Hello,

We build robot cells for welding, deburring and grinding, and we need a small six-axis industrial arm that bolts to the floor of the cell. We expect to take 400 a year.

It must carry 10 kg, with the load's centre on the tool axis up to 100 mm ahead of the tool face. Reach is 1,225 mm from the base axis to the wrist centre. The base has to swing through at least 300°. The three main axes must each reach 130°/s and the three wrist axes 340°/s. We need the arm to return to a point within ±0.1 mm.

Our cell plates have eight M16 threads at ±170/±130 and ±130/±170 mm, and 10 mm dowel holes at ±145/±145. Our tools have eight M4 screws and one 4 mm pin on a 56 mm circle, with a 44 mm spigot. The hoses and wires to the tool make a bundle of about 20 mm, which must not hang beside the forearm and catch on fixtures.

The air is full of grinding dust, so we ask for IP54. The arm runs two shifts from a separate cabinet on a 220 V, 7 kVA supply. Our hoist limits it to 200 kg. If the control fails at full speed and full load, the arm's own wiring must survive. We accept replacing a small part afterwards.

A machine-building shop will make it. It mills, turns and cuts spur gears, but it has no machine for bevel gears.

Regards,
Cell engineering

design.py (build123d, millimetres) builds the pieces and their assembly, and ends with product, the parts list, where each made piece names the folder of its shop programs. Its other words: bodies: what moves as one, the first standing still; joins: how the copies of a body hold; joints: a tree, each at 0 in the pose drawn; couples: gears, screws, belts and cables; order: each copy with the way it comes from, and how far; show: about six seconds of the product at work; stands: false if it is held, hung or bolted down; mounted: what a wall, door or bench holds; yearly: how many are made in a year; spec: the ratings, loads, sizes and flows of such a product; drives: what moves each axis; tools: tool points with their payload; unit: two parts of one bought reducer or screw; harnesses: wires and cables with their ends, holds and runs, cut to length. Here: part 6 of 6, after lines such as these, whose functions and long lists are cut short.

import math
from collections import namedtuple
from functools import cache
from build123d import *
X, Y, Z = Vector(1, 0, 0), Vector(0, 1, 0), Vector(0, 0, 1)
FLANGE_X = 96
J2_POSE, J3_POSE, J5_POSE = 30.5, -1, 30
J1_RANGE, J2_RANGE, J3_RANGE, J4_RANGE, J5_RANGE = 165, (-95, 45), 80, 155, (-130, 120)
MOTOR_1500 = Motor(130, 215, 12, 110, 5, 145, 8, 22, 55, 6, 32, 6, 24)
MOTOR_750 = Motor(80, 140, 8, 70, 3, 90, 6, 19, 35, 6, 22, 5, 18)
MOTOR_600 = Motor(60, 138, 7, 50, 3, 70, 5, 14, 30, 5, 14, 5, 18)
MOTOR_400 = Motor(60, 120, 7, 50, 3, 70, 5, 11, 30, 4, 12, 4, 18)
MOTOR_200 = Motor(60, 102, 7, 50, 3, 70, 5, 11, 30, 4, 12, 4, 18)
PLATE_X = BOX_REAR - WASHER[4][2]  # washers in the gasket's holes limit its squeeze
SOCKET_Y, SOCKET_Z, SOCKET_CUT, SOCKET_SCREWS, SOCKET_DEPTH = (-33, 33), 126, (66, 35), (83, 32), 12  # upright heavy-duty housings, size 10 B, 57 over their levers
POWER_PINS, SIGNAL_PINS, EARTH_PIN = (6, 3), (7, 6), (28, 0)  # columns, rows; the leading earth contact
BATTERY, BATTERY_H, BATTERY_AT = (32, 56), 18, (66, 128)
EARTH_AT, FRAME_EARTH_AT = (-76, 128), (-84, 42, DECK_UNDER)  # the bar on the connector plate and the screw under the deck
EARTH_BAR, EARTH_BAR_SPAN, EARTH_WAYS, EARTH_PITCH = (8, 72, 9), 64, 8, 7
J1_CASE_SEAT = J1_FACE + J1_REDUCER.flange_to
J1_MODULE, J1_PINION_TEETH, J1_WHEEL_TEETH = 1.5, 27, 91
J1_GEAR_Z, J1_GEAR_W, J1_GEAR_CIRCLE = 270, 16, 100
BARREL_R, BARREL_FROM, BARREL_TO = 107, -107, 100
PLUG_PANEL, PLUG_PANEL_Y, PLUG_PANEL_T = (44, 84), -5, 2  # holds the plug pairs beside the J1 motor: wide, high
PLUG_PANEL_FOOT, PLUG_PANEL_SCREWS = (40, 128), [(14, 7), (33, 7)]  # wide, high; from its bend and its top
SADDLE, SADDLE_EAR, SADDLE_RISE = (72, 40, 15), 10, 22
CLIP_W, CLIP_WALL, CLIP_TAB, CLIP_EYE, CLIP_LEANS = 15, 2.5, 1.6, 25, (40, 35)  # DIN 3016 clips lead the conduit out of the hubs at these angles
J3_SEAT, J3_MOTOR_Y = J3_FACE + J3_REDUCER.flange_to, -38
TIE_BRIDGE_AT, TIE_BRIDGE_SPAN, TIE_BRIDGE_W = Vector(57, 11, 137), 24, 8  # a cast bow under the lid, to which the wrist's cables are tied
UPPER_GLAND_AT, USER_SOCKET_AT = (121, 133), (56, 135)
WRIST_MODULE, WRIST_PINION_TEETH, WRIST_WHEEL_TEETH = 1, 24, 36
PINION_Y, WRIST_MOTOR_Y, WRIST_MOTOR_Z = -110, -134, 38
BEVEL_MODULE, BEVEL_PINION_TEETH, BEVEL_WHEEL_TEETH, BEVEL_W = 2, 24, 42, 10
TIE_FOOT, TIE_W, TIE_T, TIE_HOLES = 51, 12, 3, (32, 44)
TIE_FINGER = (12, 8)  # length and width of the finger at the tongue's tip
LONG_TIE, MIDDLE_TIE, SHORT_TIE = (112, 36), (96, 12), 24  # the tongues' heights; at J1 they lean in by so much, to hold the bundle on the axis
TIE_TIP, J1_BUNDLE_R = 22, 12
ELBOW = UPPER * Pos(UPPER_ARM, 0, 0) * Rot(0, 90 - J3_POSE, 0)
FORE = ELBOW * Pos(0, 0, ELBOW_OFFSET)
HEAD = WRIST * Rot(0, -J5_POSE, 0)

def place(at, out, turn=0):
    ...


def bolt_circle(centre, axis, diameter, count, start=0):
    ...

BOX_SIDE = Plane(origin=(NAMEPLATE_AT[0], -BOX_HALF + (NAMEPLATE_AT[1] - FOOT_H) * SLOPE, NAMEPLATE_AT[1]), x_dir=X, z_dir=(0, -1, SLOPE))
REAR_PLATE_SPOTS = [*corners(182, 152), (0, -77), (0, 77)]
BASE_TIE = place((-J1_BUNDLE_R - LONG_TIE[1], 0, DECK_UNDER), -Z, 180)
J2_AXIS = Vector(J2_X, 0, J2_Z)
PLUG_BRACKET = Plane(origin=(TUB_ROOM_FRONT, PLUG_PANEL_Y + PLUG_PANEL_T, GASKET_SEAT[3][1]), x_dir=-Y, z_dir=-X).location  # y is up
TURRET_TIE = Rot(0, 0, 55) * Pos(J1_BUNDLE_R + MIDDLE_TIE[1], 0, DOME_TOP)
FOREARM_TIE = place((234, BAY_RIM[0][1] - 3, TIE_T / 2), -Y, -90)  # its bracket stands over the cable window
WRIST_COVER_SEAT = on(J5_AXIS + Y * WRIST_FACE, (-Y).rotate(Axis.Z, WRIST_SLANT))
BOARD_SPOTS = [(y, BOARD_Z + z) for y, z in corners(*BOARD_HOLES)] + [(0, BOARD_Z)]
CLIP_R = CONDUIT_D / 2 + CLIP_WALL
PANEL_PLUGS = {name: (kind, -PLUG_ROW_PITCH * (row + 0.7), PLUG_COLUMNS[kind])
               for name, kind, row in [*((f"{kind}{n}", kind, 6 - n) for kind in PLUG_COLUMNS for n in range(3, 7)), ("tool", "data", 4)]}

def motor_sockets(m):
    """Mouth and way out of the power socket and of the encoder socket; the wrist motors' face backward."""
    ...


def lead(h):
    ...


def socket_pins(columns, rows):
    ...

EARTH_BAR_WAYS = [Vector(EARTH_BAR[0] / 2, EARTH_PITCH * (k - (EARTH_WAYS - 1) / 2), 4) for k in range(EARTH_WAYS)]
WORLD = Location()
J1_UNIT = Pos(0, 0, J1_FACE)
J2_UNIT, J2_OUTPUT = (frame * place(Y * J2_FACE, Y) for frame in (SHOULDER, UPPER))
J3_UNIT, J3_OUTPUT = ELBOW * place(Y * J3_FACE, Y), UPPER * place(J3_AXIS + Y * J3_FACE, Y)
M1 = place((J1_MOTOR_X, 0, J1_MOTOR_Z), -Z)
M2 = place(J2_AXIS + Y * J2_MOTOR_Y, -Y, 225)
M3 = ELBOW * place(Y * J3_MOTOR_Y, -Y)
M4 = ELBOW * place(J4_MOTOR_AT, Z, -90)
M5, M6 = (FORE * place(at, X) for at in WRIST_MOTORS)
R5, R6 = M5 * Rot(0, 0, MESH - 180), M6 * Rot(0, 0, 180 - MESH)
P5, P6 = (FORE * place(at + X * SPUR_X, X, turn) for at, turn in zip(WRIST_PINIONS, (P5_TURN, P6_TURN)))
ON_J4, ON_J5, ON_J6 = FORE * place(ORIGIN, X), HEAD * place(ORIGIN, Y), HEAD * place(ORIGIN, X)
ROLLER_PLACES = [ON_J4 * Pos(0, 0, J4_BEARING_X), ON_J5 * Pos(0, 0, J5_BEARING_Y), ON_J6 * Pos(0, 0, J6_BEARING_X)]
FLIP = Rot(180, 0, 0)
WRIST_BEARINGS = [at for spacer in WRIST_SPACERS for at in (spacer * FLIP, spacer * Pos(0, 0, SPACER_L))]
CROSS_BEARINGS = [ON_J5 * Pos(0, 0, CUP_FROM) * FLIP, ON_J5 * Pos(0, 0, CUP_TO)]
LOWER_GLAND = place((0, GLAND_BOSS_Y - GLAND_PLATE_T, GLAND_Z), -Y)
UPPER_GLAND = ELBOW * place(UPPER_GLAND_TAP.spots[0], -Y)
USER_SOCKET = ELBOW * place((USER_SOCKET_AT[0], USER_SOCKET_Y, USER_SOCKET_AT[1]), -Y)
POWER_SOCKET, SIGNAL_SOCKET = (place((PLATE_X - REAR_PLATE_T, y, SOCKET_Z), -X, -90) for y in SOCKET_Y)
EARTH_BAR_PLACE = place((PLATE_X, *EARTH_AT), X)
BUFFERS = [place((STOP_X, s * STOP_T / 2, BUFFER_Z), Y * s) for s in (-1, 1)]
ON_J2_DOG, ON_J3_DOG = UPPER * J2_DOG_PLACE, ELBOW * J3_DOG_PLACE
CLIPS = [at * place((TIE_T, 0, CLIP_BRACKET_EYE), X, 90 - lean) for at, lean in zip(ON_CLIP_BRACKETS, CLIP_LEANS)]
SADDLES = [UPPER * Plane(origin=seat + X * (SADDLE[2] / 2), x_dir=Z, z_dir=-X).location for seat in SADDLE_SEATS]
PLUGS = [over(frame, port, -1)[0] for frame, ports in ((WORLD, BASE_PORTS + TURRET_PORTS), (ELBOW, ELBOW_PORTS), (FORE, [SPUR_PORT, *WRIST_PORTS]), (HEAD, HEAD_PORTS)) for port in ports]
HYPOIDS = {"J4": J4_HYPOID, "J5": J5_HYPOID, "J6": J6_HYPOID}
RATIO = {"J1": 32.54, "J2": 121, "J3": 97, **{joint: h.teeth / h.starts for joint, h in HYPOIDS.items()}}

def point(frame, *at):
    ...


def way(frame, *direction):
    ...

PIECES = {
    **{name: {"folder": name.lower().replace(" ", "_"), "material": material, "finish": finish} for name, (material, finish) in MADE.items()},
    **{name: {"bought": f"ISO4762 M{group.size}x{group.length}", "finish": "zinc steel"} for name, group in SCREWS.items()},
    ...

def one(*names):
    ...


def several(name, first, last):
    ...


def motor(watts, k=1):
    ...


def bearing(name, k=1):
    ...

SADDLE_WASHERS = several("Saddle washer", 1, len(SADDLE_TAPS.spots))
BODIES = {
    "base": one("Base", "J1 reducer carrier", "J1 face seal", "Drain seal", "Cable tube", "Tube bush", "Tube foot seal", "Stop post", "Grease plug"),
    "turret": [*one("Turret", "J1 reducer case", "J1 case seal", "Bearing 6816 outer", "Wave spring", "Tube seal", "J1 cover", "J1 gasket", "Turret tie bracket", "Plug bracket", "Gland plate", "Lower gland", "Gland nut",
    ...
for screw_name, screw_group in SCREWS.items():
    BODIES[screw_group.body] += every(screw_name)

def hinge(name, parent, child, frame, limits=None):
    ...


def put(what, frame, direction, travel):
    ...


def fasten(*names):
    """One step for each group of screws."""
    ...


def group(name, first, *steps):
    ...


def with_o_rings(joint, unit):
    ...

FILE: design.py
def conduit_clip(k):
    """The clip is opened, laid round the conduit and screwed to its bracket."""
    at = CLIPS[k - 1]
    return [put(f"Clip bracket-{k}", WORLD, -Y, 80), put(several("Clip bracket screw", 2 * k - 1, 2 * k), WORLD, -Y, 80),
            put(f"Conduit clip-{k}", WORLD, -Y, 80), *({"put": [f"{name}-{k}"], "path": [[far * v for v in way(at, Z)], [0, -80, 0]]} for name, far in (("Clip screw", 44), ("Clip nut", -9)))]


def wrist_motor(k, watts, rotor):
    return group(f"wrist motor {k}", motor(watts), put(f"Motor seal 50-{k + 1}", rotor, Z, 40), put(f"Key 4x12-{k}", rotor, X, 50),
                 put(f"Wrist pinion-{k}", rotor, Z, 40), put(f"End washer M4-{k}", rotor, Z, 10), put(f"Spur gear screw-{k}", rotor, Z, 20))


def pinion_shaft(joint, k, shaft):
    return group(f"{joint} pinion shaft", f"{joint} hypoid pinion-1", put(f"Shim 12x18-{k}", shaft, -Z, 120), put(bearing("Bearing 7201", 2 * k), shaft, -Z, 120), put(f"Pinion spacer-{k}", shaft, -Z, 110),
                 put(f"Outer spacer-{k}", shaft, -Z, 110), put(bearing("Bearing 7201", 2 * k - 1), shaft, -Z, 40), put(f"Key 4x12-{k + 2}", shaft, X, 20))


def screwed_in(joint, shaft, travel):
    """A hypoid pinion is screwed into its ring's teeth."""
    return {**put(f"@{joint} pinion shaft", shaft, -Z, travel), "lead": HYPOIDS[joint].hand * lead(HYPOIDS[joint]), "at": point(shaft, 0, 0, 0)}


REACH_IN = {"J1 carrier screw": 180, "Cable tube screw": 180, "Base tie screw": 180, "Frame earth screw": 180, "J1 motor screw": 260, "J2 motor screw": 230, "Turret tie screw": 260, "Clamp ring screw": 130, "Gear lid screw": 80,
            "Spindle screw": 80, "Wrist motor screw": 100, "J3 motor screw": 160, "J4 motor screw": 180, "J1 cover screw": 250, "J2 cover screw": 130, "J3 cover screw": 200, "Saddle screw": 110, "J4 cover screw": 170,
            "Stop post screw": 100, "Cartridge screw": 200, "Plug bracket screw": 80, "J2 dog screw": 60, "J3 dog screw": 240, "Forearm tie screw": 110}
ORDER = [
    {"put": ["Base-1"]},
    put("Nameplate-1", WORLD, BOX_SIDE.z_dir, 110), put(several("Nameplate screw", 1, 4), WORLD, BOX_SIDE.z_dir, 110),
    put("Stop post-1", WORLD, Z, 60), *fasten("Stop post screw"), *(put(f"Stop buffer-{k}", at, Z, 200) for k, at in enumerate(BUFFERS, 1)), *fasten("Frame earth screw"),

    with_o_rings("J1", J1_UNIT),
    # The bearing is pressed on while the input sleeve stands on the anvil, before the sleeve goes into the reducer.
    group("centre gear", "J1 reducer input-1", put("Centre gear-1", WORLD, Z, 30), *fasten("Centre gear screw"), put(bearing("Bearing 6816"), WORLD, Z, 30)),
    group("J1 drive", "@J1 reducer", put("@centre gear", WORLD, Z, 60)),
    group("turret", "Turret-1", put("Tube seal-1", WORLD, -Z, 120), put("Wave spring-1", WORLD, -Z, 120), put("@J1 drive", WORLD, -Z, 120), *fasten("J1 case screw"),
          {"put": ["Turret tie bracket-1"], "path": [[0, 0, 60], [-30, -20, 0], [0, 0, 240]]}, *fasten("Turret tie screw"), put("Plug bracket-1", WORLD, Z, 200), *fasten("Plug bracket screw")),
    group("cable tube", "Cable tube-1", put("Tube foot seal-1", WORLD, Z, 160), put("Tube bush-1", WORLD, Z, 170)),
    put("@turret", WORLD, Z, 120), *fasten("J1 carrier screw"), put("@cable tube", WORLD, -Z, 330), *fasten("Cable tube screw"),
    put("Long tie bracket-1", WORLD, -Z, 180), *fasten("Base tie screw"),
    group("J1 motor", motor(1500), put("Motor seal 110-1", M1, Z, 70), put("Key 6x32-1", M1, X, 100), put("J1 pinion-1", M1, Z, 70), put("End washer M6-1", M1, Z, 10), *fasten("J1 pinion screw")),
    put("@J1 motor", WORLD, Z, 350), *fasten("J1 motor screw"),
    group("lower gland", "Gland plate-1", put("Lower gland-1", WORLD, -Y, 20), put("Gland nut-1", WORLD, Y, 20)),
    put("@lower gland", WORLD, -Y, 80), *fasten("Gland plate screw"),
    with_o_rings("J2", J2_UNIT), put("@J2 reducer", WORLD, -Y, 120), *fasten("J2 case screw"),
    group("J2 motor", motor(1500, 2), put("Motor seal 110-2", M2, Z, 70), put("Key 6x32-2", M2, X, 100), put("J2 reducer input-1", M2, Z, 70), *fasten("J2 input screw")),
    put("@J2 motor", WORLD, Y, 340), *fasten("J2 motor screw"),

    group("J2 dog", "J2 dog-1", put("J2 buffer-1", ON_J2_DOG, Z, 30)),
    group("upper arm", "Upper arm-1", put("J2 dog dowel-1", WORLD, Y, 60), put("@J2 dog", WORLD, Y, 60), *fasten("J2 dog screw")),
    put("@upper arm", WORLD, -Y, 120), put("Shoulder plate-1", WORLD, -Y, 70), put(several("Shoulder washer", 1, 3), WORLD, -Y, 70), *fasten("J2 drain screw", "Shoulder screw M10", "Shoulder screw M8"),

    with_o_rings("J3", J3_UNIT),
    group("J3 motor", motor(750), put("Motor seal 70-1", M3, Z, 50), put("Key 6x22-1", M3, X, 70), put("J3 reducer input-1", M3, Z, 50), *fasten("J3 input screw")),
    group("J4 pinion", "J4 hypoid pinion-1", put("Shim 25x35-1", M4, -Z, 60), put(bearing("Bearing 32005", 2), M4, -Z, 60), put("J4 spacer-1", M4, -Z, 40),
          put("J4 cartridge-1", M4, -Z, 60), put(bearing("Bearing 32005"), M4, -Z, 40), put("Locknut-1", M4, -Z, 20), put("Cartridge seal-1", M4, Z, 90)),
    group("J4 motor", motor(600), put("Motor seal 50-1", M4, Z, 40), put("Key 5x14-1", M4, X, 50)),
    group("gear lid", "Gear lid-1", put("Hub seal-2", FORE, -X, 20), put("Gear lid seal-1", FORE, X, 10)),
    group("spindle", "Spindle-1", put("Spindle lining-1", FORE, X, 100)),
    group("J3 dog", "J3 dog-1", *(put(f"J3 buffer-{k}", ON_J3_DOG, Z, 30) for k in (1, 2))),
    group("elbow", "Elbow housing-1", put(several("J3 dog dowel", 1, 2), ELBOW, Z, 270), {"put": ["@J3 dog"], "path": [[12 * v for v in way(ELBOW, Z)], [0, -60, 0]]}, *fasten("J3 dog screw"),
          put("@J3 reducer", WORLD, -Y, 60), *fasten("J3 case screw"),
          put(bearing("Roller bearing"), FORE, -X, 250), put("J4 clamp ring-1", FORE, -X, 250), *fasten("Clamp ring screw"), put("Hub seal-1", FORE, X, 20),
          put("J4 stop block-1", FORE, X, 20), *fasten("Stop block screw"), put("J4 buffer-1", FORE, X, 20),
          put("@J4 pinion", ELBOW, -Z, 280), *fasten("Cartridge screw"), put("@J4 motor", ELBOW, -Z, 230), *fasten("J4 motor screw"), put(one("J3 gasket", "J4 gasket"), ELBOW, -Z, 170),
          put("@J3 motor", WORLD, Y, 230), *fasten("J3 motor screw"),
          put("@spindle", FORE, X, 110), put("Spindle sleeve-1", FORE, -X, 250), put("Mesh shim-1", FORE, -X, 200), put("J4 hypoid ring-1", FORE, -X, 200), put("Forearm-1", FORE, X, 40), *fasten("Spindle screw"),
          put("@gear lid", FORE, -X, 200), *fasten("Gear lid screw"), put("Upper gland-1", WORLD, -Y, 110),
          put("Tie bracket-1", WORLD, -Y, 150), *fasten("Forearm tie screw"), put("Liner guide-1", FORE, X, 140), put("Liner seal-1", FORE, X, 140), put(["Dowel-1", "Dowel-2"], FORE, X, 20)),
    put("@elbow", WORLD, Y, 400), put("Elbow plate-1", WORLD, -Y, 70), put(several("Elbow washer", 1, 3), WORLD, -Y, 70), *fasten("J3 drain screw", "Elbow screw M8", "Elbow screw M6"),

    pinion_shaft("J5", 1, P5), pinion_shaft("J6", 2, P6),
    group("cross shaft", "Cross shaft-1", put("Key 5x14-3", ON_J5, X, 20), put("Bevel pinion-1", WORLD, -Y, 80), put("Shim 15x21-2", WORLD, -Y, 50)),
    group("J5 hub", "J5 hub-1", put(bearing("Bearing 30202", 2), WORLD, Y, 30), put("@cross shaft", WORLD, Y, 60), put("Cross spacer-1", WORLD, -Y, 50),
          put(bearing("Bearing 30202"), WORLD, -Y, 40), put("Shim 15x21-1", WORLD, -Y, 30), put("Key 5x14-2", ON_J5, X, 50)),
    group("J5 ring", "J5 hypoid ring-1", put("Mesh shim-2", WORLD, Y, 10)),
    group("J5 retainer", "Wrist retainer-1", put("Hub seal-3", WORLD, Y, 20)),
    group("head cap", "Head cap-1", put("Hub seal-4", HEAD, X, 20)),
    # The head cap goes on from behind, over the cone, so that its seal never passes the zero mark.
    group("flange", "Tool flange-1", put("@head cap", HEAD, -X, 80), put(bearing("Roller bearing", 3), HEAD, -X, 70), put("Retainer seal-2", HEAD, -X, 70),
          put("Mesh shim-3", HEAD, -X, 60), put("Flange sleeve-1", HEAD, -X, 60), put("Bevel wheel-1", HEAD, -X, 40), *fasten("Flange screw")),
    group("wrist", "Wrist case-1", put(bearing("Roller bearing", 2), WORLD, Y, 30), put("Retainer seal-1", WORLD, Y, 10), put("@J5 retainer", WORLD, Y, 20), *fasten("Retainer screw"),
          put("@J5 hub", WORLD, Y, 60), put("Wrist head-1", WORLD, Y, 50), put("@J5 ring", WORLD, -Y, 80), *fasten("J5 hub screw"),
          put("J6 hypoid ring-1", WORLD, -Y, 80), put("End washer M5-1", WORLD, -Y, 60), *fasten("Cross shaft screw"),
          screwed_in("J5", P5, 130), screwed_in("J6", P6, 170), put("Bearing keeper-1", FORE, -X, 30), *fasten("Keeper screw"),
          *(put([f"{name}-{k}", f"{name}-{k + 1}"], FORE, -X, 30) for name, k in (("Wrist wheel", 1), ("End washer M4", 3), ("Spur gear screw", 3))),
          put("Rear seal-1", HEAD, X, 70), put("@flange", HEAD, X, 70), *fasten("Head cap screw"),
          put("Wrist cover-1", FORE, WRIST_COVER_SEAT.z_dir, 60), *fasten("Wrist cover screw")),
    put("@wrist", FORE, X, 60), *fasten("Wrist case screw"),
    wrist_motor(1, 400, R5), wrist_motor(2, 200, R6),
    *({"put": [f"@wrist motor {k}"], "path": [[-42 * v for v in way(FORE, X)], [0, -150, 0]]} for k in (1, 2)), *fasten("Wrist motor screw"),
    put("Sealing ring-1", WORLD, -Y, 90), put("Collar plug-1", WORLD, -Y, 90), *(put(f"Grease plug-{k}", at, Z, 60) for k, at in enumerate(PLUGS, 1)),

    put(several("Conduit saddle", 1, 2), WORLD, Y, 130), put(SADDLE_WASHERS, WORLD, Y, 130), *fasten("Saddle screw"), *conduit_clip(1), *conduit_clip(2),
    put("User socket-1", WORLD, -Y, 110), *fasten("User socket screw"),
    group("connector plate", "Connector plate-1", put(one("Power socket", "Signal socket"), WORLD, -X, 30), *fasten("Socket screw"), put(several("Standoff", 1, len(BOARD_SPOTS)), WORLD, X, 20),
          put("Encoder board-1", WORLD, X, 20), *fasten("Board screw"), put(one("Battery", "Earth bar"), WORLD, X, 30), *fasten("Battery screw", "Earth screw"),
          put("Plate gasket-1", WORLD, X, 30), put(several("Gasket washer", 1, len(REAR_PLATE_SPOTS)), WORLD, X, 30)),
    put("@connector plate", WORLD, -X, 40), *fasten("Connector plate screw"),
    put("Floor lid-1", WORLD, -Z, 20), *fasten("Floor lid screw"), put("J1 gasket-1", WORLD, Z, 270),
    {"put": ["J1 cover-1"], "path": [[0, 0, 30], [-320, 0, 0]]}, *fasten("J1 cover screw"), put("J2 cover-1", WORLD, Y, 120), *fasten("J2 cover screw"),
    put("J3 cover-1", WORLD, Y, 260), *fasten("J3 cover screw"), put("J4 cover-1", ELBOW, -Z, 160), *fasten("J4 cover screw"),

    group("elbow lid", "Liner flange-1", put("Liner-1", FORE, X, 30), put("Liner sleeve-1", FORE, X, 260), put("Elbow lid-1", FORE, -X, 20), *fasten("Liner screw")),
    put("@elbow lid", FORE, -X, 400), *fasten("Elbow lid screw"), put("Bay gasket-1", WORLD, -Y, 160), put("Wall gasket-1", WORLD, -Y, 160),
    put("Forearm cover-1", WORLD, -Y, 160), *fasten("Forearm cover screw"),
]


# ---- Wiring. The cabinet holds the drives, the supplies and the stop circuit; its two cables end at the base's sockets.
#   220 V three-phase, one servo drive each: J1 and J2 6 A, J3 4 A, J4 3.5 A, J5 2.6 A, J6 1.5 A (2.5 times that for seconds),
#     by the power socket and three fine-stranded 600 V cores to each motor.
#   24 V, 2.7 A in all, one brake output of each drive: by the signal socket and two 600 V cores to each brake.
#   5 V, 0.1 A, from each drive's encoder input to its own encoder: by two pins of the signal socket, the board and a
#     screened cable, which also carries the battery's line. The data (RS-485) have a screened pair of their own.
#   3.6 V, under 1 mA, from the lithium pack: by the board's diodes, it keeps the encoders' turn count.
#   24 V, 1 A and four signals for the tool: by two screened cables from the signal socket to the user socket on the elbow.
#   Earth: from the power socket's leading contact to the bar on the connector plate, and from there to the base and
#     each motor's frame. All screens end on the signal socket's earth contacts. The fuses are in the cabinet.
#   The stop buttons, gate switch and enabling switch cut the drives' power and the brake outputs, so the brakes close.
#   Plug pairs on a bracket in the turret part it into two harnesses that are made and tested on the bench.
#   In J1 and J4 wires and cables lie loose and greased in acetal linings, without a sleeve; the thickest, 4 mm, bears 500 degrees a metre.
Feed = namedtuple("Feed", "frame motor watts copy amps core brake_amps")
FINE_CORE = "0.34 mm2 PTFE"
FEEDS = {1: Feed(M1, MOTOR_1500, 1500, 1, 6, "1 mm2", 0.6), 2: Feed(M2, MOTOR_1500, 1500, 2, 6, "1 mm2", 0.6), 3: Feed(M3, MOTOR_750, 750, 1, 4, "0.75 mm2", 0.45),
         4: Feed(M4, MOTOR_600, 600, 1, 3.5, "0.5 mm2 PTFE", 0.35), 5: Feed(M5, MOTOR_400, 400, 1, 2.6, FINE_CORE, 0.35), 6: Feed(M6, MOTOR_200, 200, 1, 1.5, FINE_CORE, 0.35)}
# Cables: kind and diameter. A core: net, colour and amps; a screen's drain wire is listed as one
TRIPLE, PAIR, DRAIN = ("3x0.14 screened robot cable", 4), ("2x0.08 screened robot cable", 3.5), ("SCREEN", "green", 0)
TOOL_CABLES = [(TRIPLE, [("+24V tool", "red", 1), ("DI1", "white", 0.01), ("DI2", "brown", 0.01), DRAIN]), (TRIPLE, [("0V tool", "blue", 1), ("DO1", "grey", 0.3), ("DO2", "yellow", 0.3), DRAIN])]


def encoder_cables(n):
    return [(TRIPLE, [(f"+5V_{n}", "red", 0.1), ("GND", "black", 0.1), ("VBAT", "orange", 0.001), DRAIN]), (PAIR, [(f"SD{n}_P", "blue", 0.02), (f"SD{n}_N", "white", 0.02), DRAIN])]


def encoder_cores(n):
    return [core for _, cores in encoder_cables(n) for core in cores]


# Two links take three encoders each from the board to the signal socket.
LINKS = [[core for n in axes for core in encoder_cores(n) if core[0] not in ("VBAT", "SCREEN")] for axes in ((1, 2, 3), (4, 5, 6))]


def motor_ends(*axes):
    ends = {}
    for n in axes:
        feed = FEEDS[n]
        plugs = ("M17 6", "M12 8") if feed.motor == MOTOR_1500 else ("M12 power 6", "M8 8")
        for name, part, plug, (mouth, out) in zip(("power", "data"), ("Brake", "Encoder"), plugs, motor_sockets(feed.motor)):
            ends[f"motor {name}{n}"] = {"on": f"{part} {feed.watts} W-{feed.copy}", "by": plug, "at": point(feed.frame, mouth), "out": way(feed.frame, out), "row": way(feed.frame, Y), "keyed": f"marker sleeve J{n}"}
    return ends


PLUG_KINDS = {"power": "Mini-Fit 2x3", "data": "Micro-Fit 2x4"}


def panel_ends(mate, sign):
    """One half of each plug pair on the turret's bracket."""
    return {f"turret {name}": {"on": "Plug bracket-1", "by": PLUG_KINDS[kind], "at": point(PLUG_BRACKET, PLUG_PANEL_T, y, z), "out": way(PLUG_BRACKET, X * sign), "row": way(PLUG_BRACKET, Z),
                               "mates": f"{mate}.turret {name}", "keyed": f"marker sleeve {name}"} for name, (kind, y, z) in PANEL_PLUGS.items()}


def axis_wires(n, start, end):
    """The motor and brake wires of axis n between two places; in the base they part for the sockets and the earth bar."""
    feed, phase, brake = FEEDS[n], f"{FEEDS[n].core} flex 600 V", f"{FINE_CORE} flex 600 V"
    cores = [(f"U{n}", f"{phase} red", feed.amps), (f"V{n}", f"{phase} white", feed.amps), (f"W{n}", f"{phase} black", feed.amps), ("PE", f"{phase} green-yellow", 0),
             (f"BRAKE{n}+", f"{brake} yellow", feed.brake_amps), (f"BRAKE{n}-", f"{brake} blue", feed.brake_amps)]
    sources = [f"{start} power{n}.{pin}" for pin in range(1, 7)]
    if start == "base":
        sources = [*(f"power.{3 * n - k}" for k in (2, 1, 0)), f"bar.{n}", f"signal.{23 + 2 * n}", f"signal.{24 + 2 * n}"]
    return [[net, source, f"{end} power{n}.{pin}", wire, amps] for pin, (source, (net, wire, amps)) in enumerate(zip(sources, cores), 1)]


def screened(cables, start, end, start_pins=range(1, 9), end_pins=range(1, 9)):
    pins = zip(map(str, start_pins), map(str, end_pins))
    return [{"kind": kind, "d": d, "from": start, "to": end, "cores": [[net, *next(pins), colour, amps] for net, colour, amps in cores]} for (kind, d), cores in cables]


def conductors(stretches, cables, *wires):
    return {"wires": [*(wire for stretch in stretches for wire in axis_wires(*stretch)), *wires],
            "cables": [*(cable for n, start, end in stretches for cable in screened(encoder_cables(n), f"{start} data{n}", f"{end} data{n}")), *cables]}


def insert_end(copy, frame, columns, rows):
    return {"on": copy, "by": "ferrule", "at": point(frame, 0, 0, -SOCKET_DEPTH), "out": [1, 0, 0],
            "pins": {str(pin): point(frame, *spot, -SOCKET_DEPTH) for pin, spot in [*enumerate(socket_pins(columns, rows), 1), ("PE", EARTH_PIN), ("PE2", (-EARTH_PIN[0], 0))]}}


def hold(how, copy, frame, at, along):
    return {how: copy, "at": point(frame, *at), "along": way(frame, along)}


def breakout(frame, at, along):
    return {"at": point(frame, *at), "along": way(frame, *along)}


def led(frame, *points):
    return [point(frame, *at) for at in points]


def sleeved(*via):
    return {"via": list(via), "cover": "braid"}


BOARD_TAILS = {1: 110, 2: 95, 3: 90, 4: 90, 5: 95, 6: 110}
# The lengths of the plug pairs' tails, on the base's side and on the arm's.
PANEL_TAILS = {"power3": (100, 85), "power4": (125, 100), "power5": (135, 115), "power6": (155, 135),
               "data3": (115, 80), "data4": (125, 100), "data5": (140, 115), "data6": (155, 135), "tool": (170, 64)}
LAID_AFTER = f"Grease plug-{len(PLUGS)}"
BASE_HARNESS = {
    "name": "Base", "after": LAID_AFTER,
    "ends": {
        "power": insert_end("Power socket-1", POWER_SOCKET, *POWER_PINS), "signal": insert_end("Signal socket-1", SIGNAL_SOCKET, *SIGNAL_PINS),
        "bar": {"on": "Earth bar-1", "by": "ferrule", "at": point(EARTH_BAR_PLACE, EARTH_BAR[0] / 2, 0, 4), "out": [0, 1, 0],
                "pins": {str(pin): point(EARTH_BAR_PLACE, at) for pin, at in enumerate(EARTH_BAR_WAYS, 1)}},
        "frame": {"on": "Frame earth screw-1", "by": "ring M5", "at": list(FRAME_EARTH_AT), "out": [-1, 0, 0], "row": [0, 0, -1]},
        "battery": {"on": "Battery-1", "by": "lead", "at": [PLATE_X + BATTERY_H, BATTERY_AT[0], BATTERY_AT[1] - 18], "out": [1, 0, 0]},
        **{name: {"board": "Encoder board-1", "ref": f"J{k}", "keyed": f"marker sleeve X{k}"} for k, name in enumerate([*(f"base data{n}" for n in FEEDS), "link1", "link2", "backup"], 1)},
        **motor_ends(1, 2), **panel_ends("Arm", -1),
    },
    "holds": {
        "mains": breakout(WORLD, (-215, -40, 125), X), "encoders": breakout(WORLD, (-185, 0, 58), X), "box": breakout(WORLD, (-130, -10, 70), (1, -0.5, 0)),
        "base tie": hold("tie", "Long tie bracket-1", BASE_TIE, (-LONG_TIE[1] - J1_BUNDLE_R, 0, LONG_TIE[0] - 8), -Z),
        "turret tie": hold("tie", "Turret tie bracket-1", TURRET_TIE, (-MIDDLE_TIE[1] - J1_BUNDLE_R, 0, MIDDLE_TIE[0] - 8), Z),
    },
    "runs": [
        ["power", 65, "mains"], ["bar", 85, "mains"], sleeved("mains", 115, "box"), ["mains", 340, [-150, -30, 130], [-110, 30, 90], [-150, 70, 90], [-140, 45, 135], "frame"],
        ["signal", 175, "box"], *({"via": ["signal", length, link], "cover": "twisted"} for link, length in (("link1", 125), ("link2", 80))), ["battery", 50, "backup"],
        *([f"base data{n}", length, "encoders"] for n, length in BOARD_TAILS.items()), ["encoders", 60, "box"],
        # A loop over the floor lid lets the connector plate come 130 off the box with all its plugs in.
        sleeved("box", 320, [-75, -60, 85], [-15, -92, 85], [22, -70, 48], [12, -28, 32], "base tie"),
        ["base tie", 342, "turret tie"],
        sleeved("turret tie", 39, "motor power1"), sleeved("turret tie", 65, "motor data1"),
        sleeved("turret tie", 175, [50, 0, 425], [105, -5, 420], "motor power2"), sleeved("turret tie", 170, [50, 10, 432], [85, 15, 436], "motor data2"),
        *(["turret tie", length, f"turret {name}"] for name, (length, _) in PANEL_TAILS.items()),
    ],
    **conductors([(n, "base", "motor" if n < 3 else "turret") for n in FEEDS], screened(TOOL_CABLES, "signal", "turret tool", (37, 38, 39, "PE2", 40, 41, 42, "PE2")),
                 ["PE", "power.PE", "bar.8", "2.5 mm2 flex green-yellow"], ["PE", "bar.7", "frame.1", "2.5 mm2 flex green-yellow"],
                 ["BAT1", "battery.1", "backup.1", "AWG24 red", 0.001], ["GND", "battery.2", "backup.2", "AWG24 black", 0.001],
                 *([net, f"signal.{len(link) * k + pin}", f"link{k + 1}.{pin}", f"AWG24 {colour}", amps] for k, link in enumerate(LINKS) for pin, (net, colour, amps) in enumerate(link, 1)),
                 *(["SCREEN", "signal.PE", f"link{k}.{len(link) + 1}", "AWG24 green", 0] for k, link in enumerate(LINKS, 1))),
}
TO_J3 = led(ELBOW, (53, -16, 80))


def wrist_runs(n):
    """From the elbow's tie in a half loop up to the liner and along it; the bundle winds half a turn round the liner at each end of J4's range."""
    s = 1 if n == 5 else -1
    tails = [led(FORE, (232, -135, s * 14), (210, -118, s * WRIST_MOTOR_Z + side_z)) for side_z in (8, -8)]
    return [["elbow tie", 368, *led(FORE, (54 - s * 4, 37, -58), (56 - s * 4, 10, -26), (95, -15, s * 5 - 9), (185, -18, s * 6)), f"forearm tie{n}"],
            *(sleeved(f"forearm tie{n}", 140, *tail, f"motor {name}{n}") for name, tail in zip(("power", "data"), tails))]


ARM_HARNESS = {
    "name": "Arm", "after": LAID_AFTER,
    "ends": {**panel_ends("Base", 1), **motor_ends(3, 4, 5, 6),
             "user": {"on": "User socket-1", "by": "solder", "at": point(USER_SOCKET, 0, 0, -10), "out": way(USER_SOCKET, -Z), "fitted_in_place": True,
                      "pins": {str(pin): point(USER_SOCKET, spot) for pin, spot in [*enumerate(bolt_circle(Z * -10, Z, 10, 6), 1), ("shell", Vector(0, 9, -10))]}}},
    "holds": {
        "panel tie": hold("tie", "Plug bracket-1", PLUG_BRACKET, (PLUG_PANEL_FOOT[0] - TIE_W / 2, 8 - PLUG_PANEL_FOOT[1], 11), -Y),
        "lower gland": hold("by", "Lower gland-1", LOWER_GLAND, (0, 0, 9), Z),
        **{f"clip{k}": {**hold("by", f"Conduit clip-{k}", at, (CLIP_EYE, 0, CLIP_R), Y * (2 * k - 3)), "after": f"Conduit clip-{k}"} for k, at in enumerate(CLIPS, 1)},
        **{f"saddle{k}": {**hold("by", f"Conduit saddle-{k}", at, (0, SADDLE_RISE, SADDLE[2] / 2), -Z), "after": f"Conduit saddle-{k}"} for k, at in enumerate(SADDLES, 1)},
        "upper gland": hold("by", "Upper gland-1", UPPER_GLAND, (0, 0, 6), -Z),
        "elbow": breakout(ELBOW, (88, -20, UPPER_GLAND_AT[1] + 1), -X),
        "elbow tie": hold("tie", "Elbow housing-1", ELBOW, TIE_BRIDGE_AT + Z * (TIE_BRIDGE_W / 2 + 6), Y),
        **{f"forearm tie{n}": hold("tie", "Tie bracket-1", FORE * FOREARM_TIE, (TIE_T / 2 + s * 5.5, TIE_W, SHORT_TIE - TIE_FINGER[1] / 2), Z) for n, s in ((5, -1), (6, 1))},
    },
    "runs": [
        *([f"turret {name}", length, "panel tie"] for name, (_, length) in PANEL_TAILS.items()), ["panel tie", 165, "lower gland"],
        # The conduit crosses J2 and J3 in a loop outside, from each gland to a clip in the arm's hub
        *({"via": via, "cover": "conduit 20"} for via in (
            ["lower gland", 500, [20, -270, 335], [110, -330, 370], [180, -290, 450], "clip1"], ["clip1", 97, "saddle1"], ["saddle1", 214, "saddle2"], ["saddle2", 87, "clip2"],
            ["clip2", 470, *led(ELBOW, (15, -275, 55), (85, -285, 115), (118, -200, 130)), "upper gland"])),
        ["upper gland", 59, "elbow"], ["elbow", 50, "elbow tie"],
        # A loop lets the user socket be soldered outside the housing.
        ["elbow tie", 182, *led(ELBOW, (66, 39, 126), (70, 5, 101), (62, -24, 116)), "user"],
        sleeved("upper gland", 110, *led(ELBOW, (126, -22, 105)), "motor power4"), sleeved("upper gland", 150, *led(ELBOW, (110, -22, 105)), "motor data4"),
        sleeved("elbow", 165, *TO_J3, *led(ELBOW, (52, -14, 20)), "motor power3"), sleeved("elbow", 190, *TO_J3, *led(ELBOW, (52, 10, 30)), "motor data3"),
        *wrist_runs(5), *wrist_runs(6),
    ],
    **conductors([(n, "turret", "motor") for n in range(3, 7)], screened(TOOL_CABLES, "turret tool", "user", end_pins=(1, 2, 3, "shell", 4, 5, 6, "shell"))),
}


product = {
    "name": "Six-axis industrial arm, 1225 mm, 10 kg",
    "yearly": 400,
    "pieces": PIECES,
    "bodies": BODIES,
    # The screws are class 12.9 and set with threadlocker, which also seals those in through holes; the covers' screws
    # have a nylon patch instead. Liquid gasket seals the wrist case's joint, the wrist cover, the sheet lids, the liner's
    # flange, the gland plate and the rims of the J2 and J3 covers; the gear chambers are filled with grease. None of these is listed
    # Shaft seals and dowels are sold oversize for their bores, but drawn at their nominal sizes, and the reducer cases' O-rings are drawn stretched
    "joins": [
        *([a, b, "press"] for a, b in [
            ("Tube seal-1", "Turret-1"), ("Hub seal-1", "Elbow housing-1"), ("Hub seal-2", "Gear lid-1"), ("Hub seal-3", "Wrist retainer-1"), ("Hub seal-4", "Head cap-1"), ("Rear seal-1", "Wrist head-1"),
            ("Bearing 6816 inner-1", "Centre gear-1"), ("Bearing 32005 cone-1", "J4 hypoid pinion-1"), ("Bearing 32005 cone-2", "J4 hypoid pinion-1"),
            ("Bearing 30202 cone-1", "Cross shaft-1"), ("Bearing 30202 cone-2", "Cross shaft-1"), ("Tube bush-1", "Cable tube-1"), ("Dowel-1", "Forearm-1"), ("Dowel-2", "Forearm-1"),
            ("Liner guide-1", "Forearm-1"), ("Liner seal-1", "Forearm-1"), ("Bearing 32005 cup-1", "J4 cartridge-1"), ("Bearing 32005 cup-2", "J4 cartridge-1"),
            ("Spindle lining-1", "Spindle-1"), ("Liner sleeve-1", "Liner-1"), ("J2 dog dowel-1", "Upper arm-1"), ("J3 dog dowel-1", "Elbow housing-1"), ("J3 dog dowel-2", "Elbow housing-1")]),
        *([f"{name} gasket-1", f"{seat}-1", "glue"] for name, seat in (("J1", "Turret"), ("J3", "Elbow housing"), ("J4", "Elbow housing"), ("Bay", "Forearm"), ("Wall", "Forearm"))),  # self-adhesive
        *([buffer, f"{bar}-1", "glue"] for bar, buffers in (("Stop post", several("Stop buffer", 1, 2)), ("J2 dog", one("J2 buffer")), ("J3 dog", several("J3 buffer", 1, 2)), ("J4 stop block", one("J4 buffer")))
          for buffer in buffers),
        ["Liner-1", "Liner flange-1", "glue"],  # retaining compound, which also seals it
    ],
    # The ranges are the controller's limits; J1 to J4 meet their stops just past each end. J2 leans back no further than 45,
    # so that the J4 cover clears the J1 cover even when the bars of J2 and J3 are bent.
    "joints": [
        hinge("J1", "base", "turret", Pos(0, 0, J1_CASE_SEAT), [-J1_RANGE, J1_RANGE]),
        hinge("J2", "turret", "upper arm", place(J2_AXIS + Y * BARREL_FROM, -Y), [end - J2_POSE for end in J2_RANGE]),
        hinge("J3", "upper arm", "elbow", ELBOW * place(Y * J3_SEAT, -Y), [-J3_RANGE - J3_POSE, J3_RANGE - J3_POSE]),
        hinge("J4", "elbow", "forearm", ROLLER_PLACES[0], [-J4_RANGE, J4_RANGE]),
        hinge("J5", "forearm", "head", ROLLER_PLACES[1] * FLIP, [end - J5_POSE for end in J5_RANGE]),
        hinge("J6", "head", "flange", ROLLER_PLACES[2], [-360, 360]),
        hinge("J1 input", "turret", "J1 input", Pos(0, 0, J1_GEAR_Z)),
        hinge("J1 rotor", "turret", "J1 rotor", M1 * FLIP),
        hinge("J2 rotor", "turret", "J2 rotor", M2),
        hinge("J3 rotor", "elbow", "J3 rotor", M3),
        hinge("J4 rotor", "elbow", "J4 rotor", M4),
        hinge("J5 rotor", "forearm", "J5 rotor", M5),
        hinge("J6 rotor", "forearm", "J6 rotor", M6),
        hinge("J5 shaft", "forearm", "J5 shaft", WRIST_BEARINGS[1]),
        hinge("J6 shaft", "forearm", "J6 shaft", WRIST_BEARINGS[3]),
        hinge("cross shaft", "head", "cross shaft", CROSS_BEARINGS[1]),
    ],
    # The J6 ring gear turns with the head too, so the J6 motor also makes up for J5; its couple gives J6's share only
    "couples": [
        {"follows": "J1 input", "drive": "J1", "ratio": RATIO["J1"], "between": one("J1 reducer input", "J1 reducer carrier"), "unit": True},
        {"follows": "J1 rotor", "drive": "J1 input", "ratio": -J1_WHEEL_TEETH / J1_PINION_TEETH, "between": one("J1 pinion", "Centre gear")},
        {"follows": "J2 rotor", "drive": "J2", "ratio": RATIO["J2"], "between": one("J2 reducer input", "J2 reducer carrier"), "unit": True},
        {"follows": "J3 rotor", "drive": "J3", "ratio": -RATIO["J3"], "between": one("J3 reducer input", "J3 reducer carrier"), "unit": True},
        {"follows": "J4 rotor", "drive": "J4", "ratio": -RATIO["J4"], "between": one("J4 hypoid pinion", "J4 hypoid ring")},
        {"follows": "J5 shaft", "drive": "J5", "ratio": -RATIO["J5"], "between": one("J5 hypoid pinion", "J5 hypoid ring")},
        {"follows": "J5 rotor", "drive": "J5 shaft", "ratio": -WRIST_WHEEL_TEETH / WRIST_PINION_TEETH, "between": ["Wrist pinion-1", "Wrist wheel-1"]},
        {"follows": "cross shaft", "drive": "J6", "ratio": BEVEL_WHEEL_TEETH / BEVEL_PINION_TEETH, "between": one("Bevel pinion", "Bevel wheel")},
        {"follows": "J6 shaft", "drive": "cross shaft", "ratio": RATIO["J6"], "between": one("J6 hypoid pinion", "J6 hypoid ring")},
        {"follows": "J6 rotor", "drive": "J6 shaft", "ratio": -WRIST_WHEEL_TEETH / WRIST_PINION_TEETH, "between": ["Wrist pinion-2", "Wrist wheel-2"]},
    ],
    # Rated: motor torque x ratio x efficiency (0.8 to 0.83 cycloidal, 0.62 to 0.72 hypoid at the friction of starting). Peak: 2.5 times that.
    "drives": [
        {"joint": "J1", "by": ["Stator 1500 W-1", "Rotor 1500 W-1"], "rated": 420, "peak": 1050, "speed": 164, "brake": True},
        {"joint": "J2", "by": ["Stator 1500 W-2", "Rotor 1500 W-2"], "rated": 480, "peak": 1200, "speed": 149, "brake": True},
        {"joint": "J3", "by": ["Stator 750 W-1", "Rotor 750 W-1"], "rated": 190, "peak": 475, "speed": 185, "brake": True},
        {"joint": "J4", "by": ["Stator 600 W-1", "Rotor 600 W-1"], "rated": 38, "peak": 95, "speed": 384, "brake": True},
        {"joint": "J5", "by": ["Stator 400 W-1", "Rotor 400 W-1"], "rated": 22, "peak": 55, "speed": 396, "brake": True},
        {"joint": "J6", "by": ["Stator 200 W-1", "Rotor 200 W-1"], "rated": 18, "peak": 45, "speed": 461, "brake": True, "with": "J5"},
    ],
    "tools": [{"on": "Tool flange-1", "at": point(HEAD, FLANGE_X, 0, 0), "payload_kg": 10}],
    "order": ORDER,
    "harnesses": [BASE_HARNESS, ARM_HARNESS],
    "show": [
        {"move": {"J1": -70, "J2": -55, "J3": 5, "J5": -100}, "seconds": 1.5},
        {"move": {"J1": -45, "J2": -75, "J3": 10, "J4": 35, "J5": -85, "J6": -180}, "seconds": 1},
        {"move": {"J1": 35, "J4": -35, "J6": 190}, "seconds": 2, "steady": True},
        {"move": {"J1": 20, "J2": -35, "J3": -25, "J4": 90, "J5": -40, "J6": 60}, "seconds": 1},
        {"move": {"J1": 0, "J2": 0, "J3": 0, "J4": 0, "J5": 0, "J6": 0}, "seconds": 1},
    ],
    "stands": False,
    "mounted": ["Base-1"],
    "spec": {"grams": 170000, "ip": 54, "volts": 220, "watts": 4950, "mates": [["Tool flange-1", "PCD 56"]]},
}
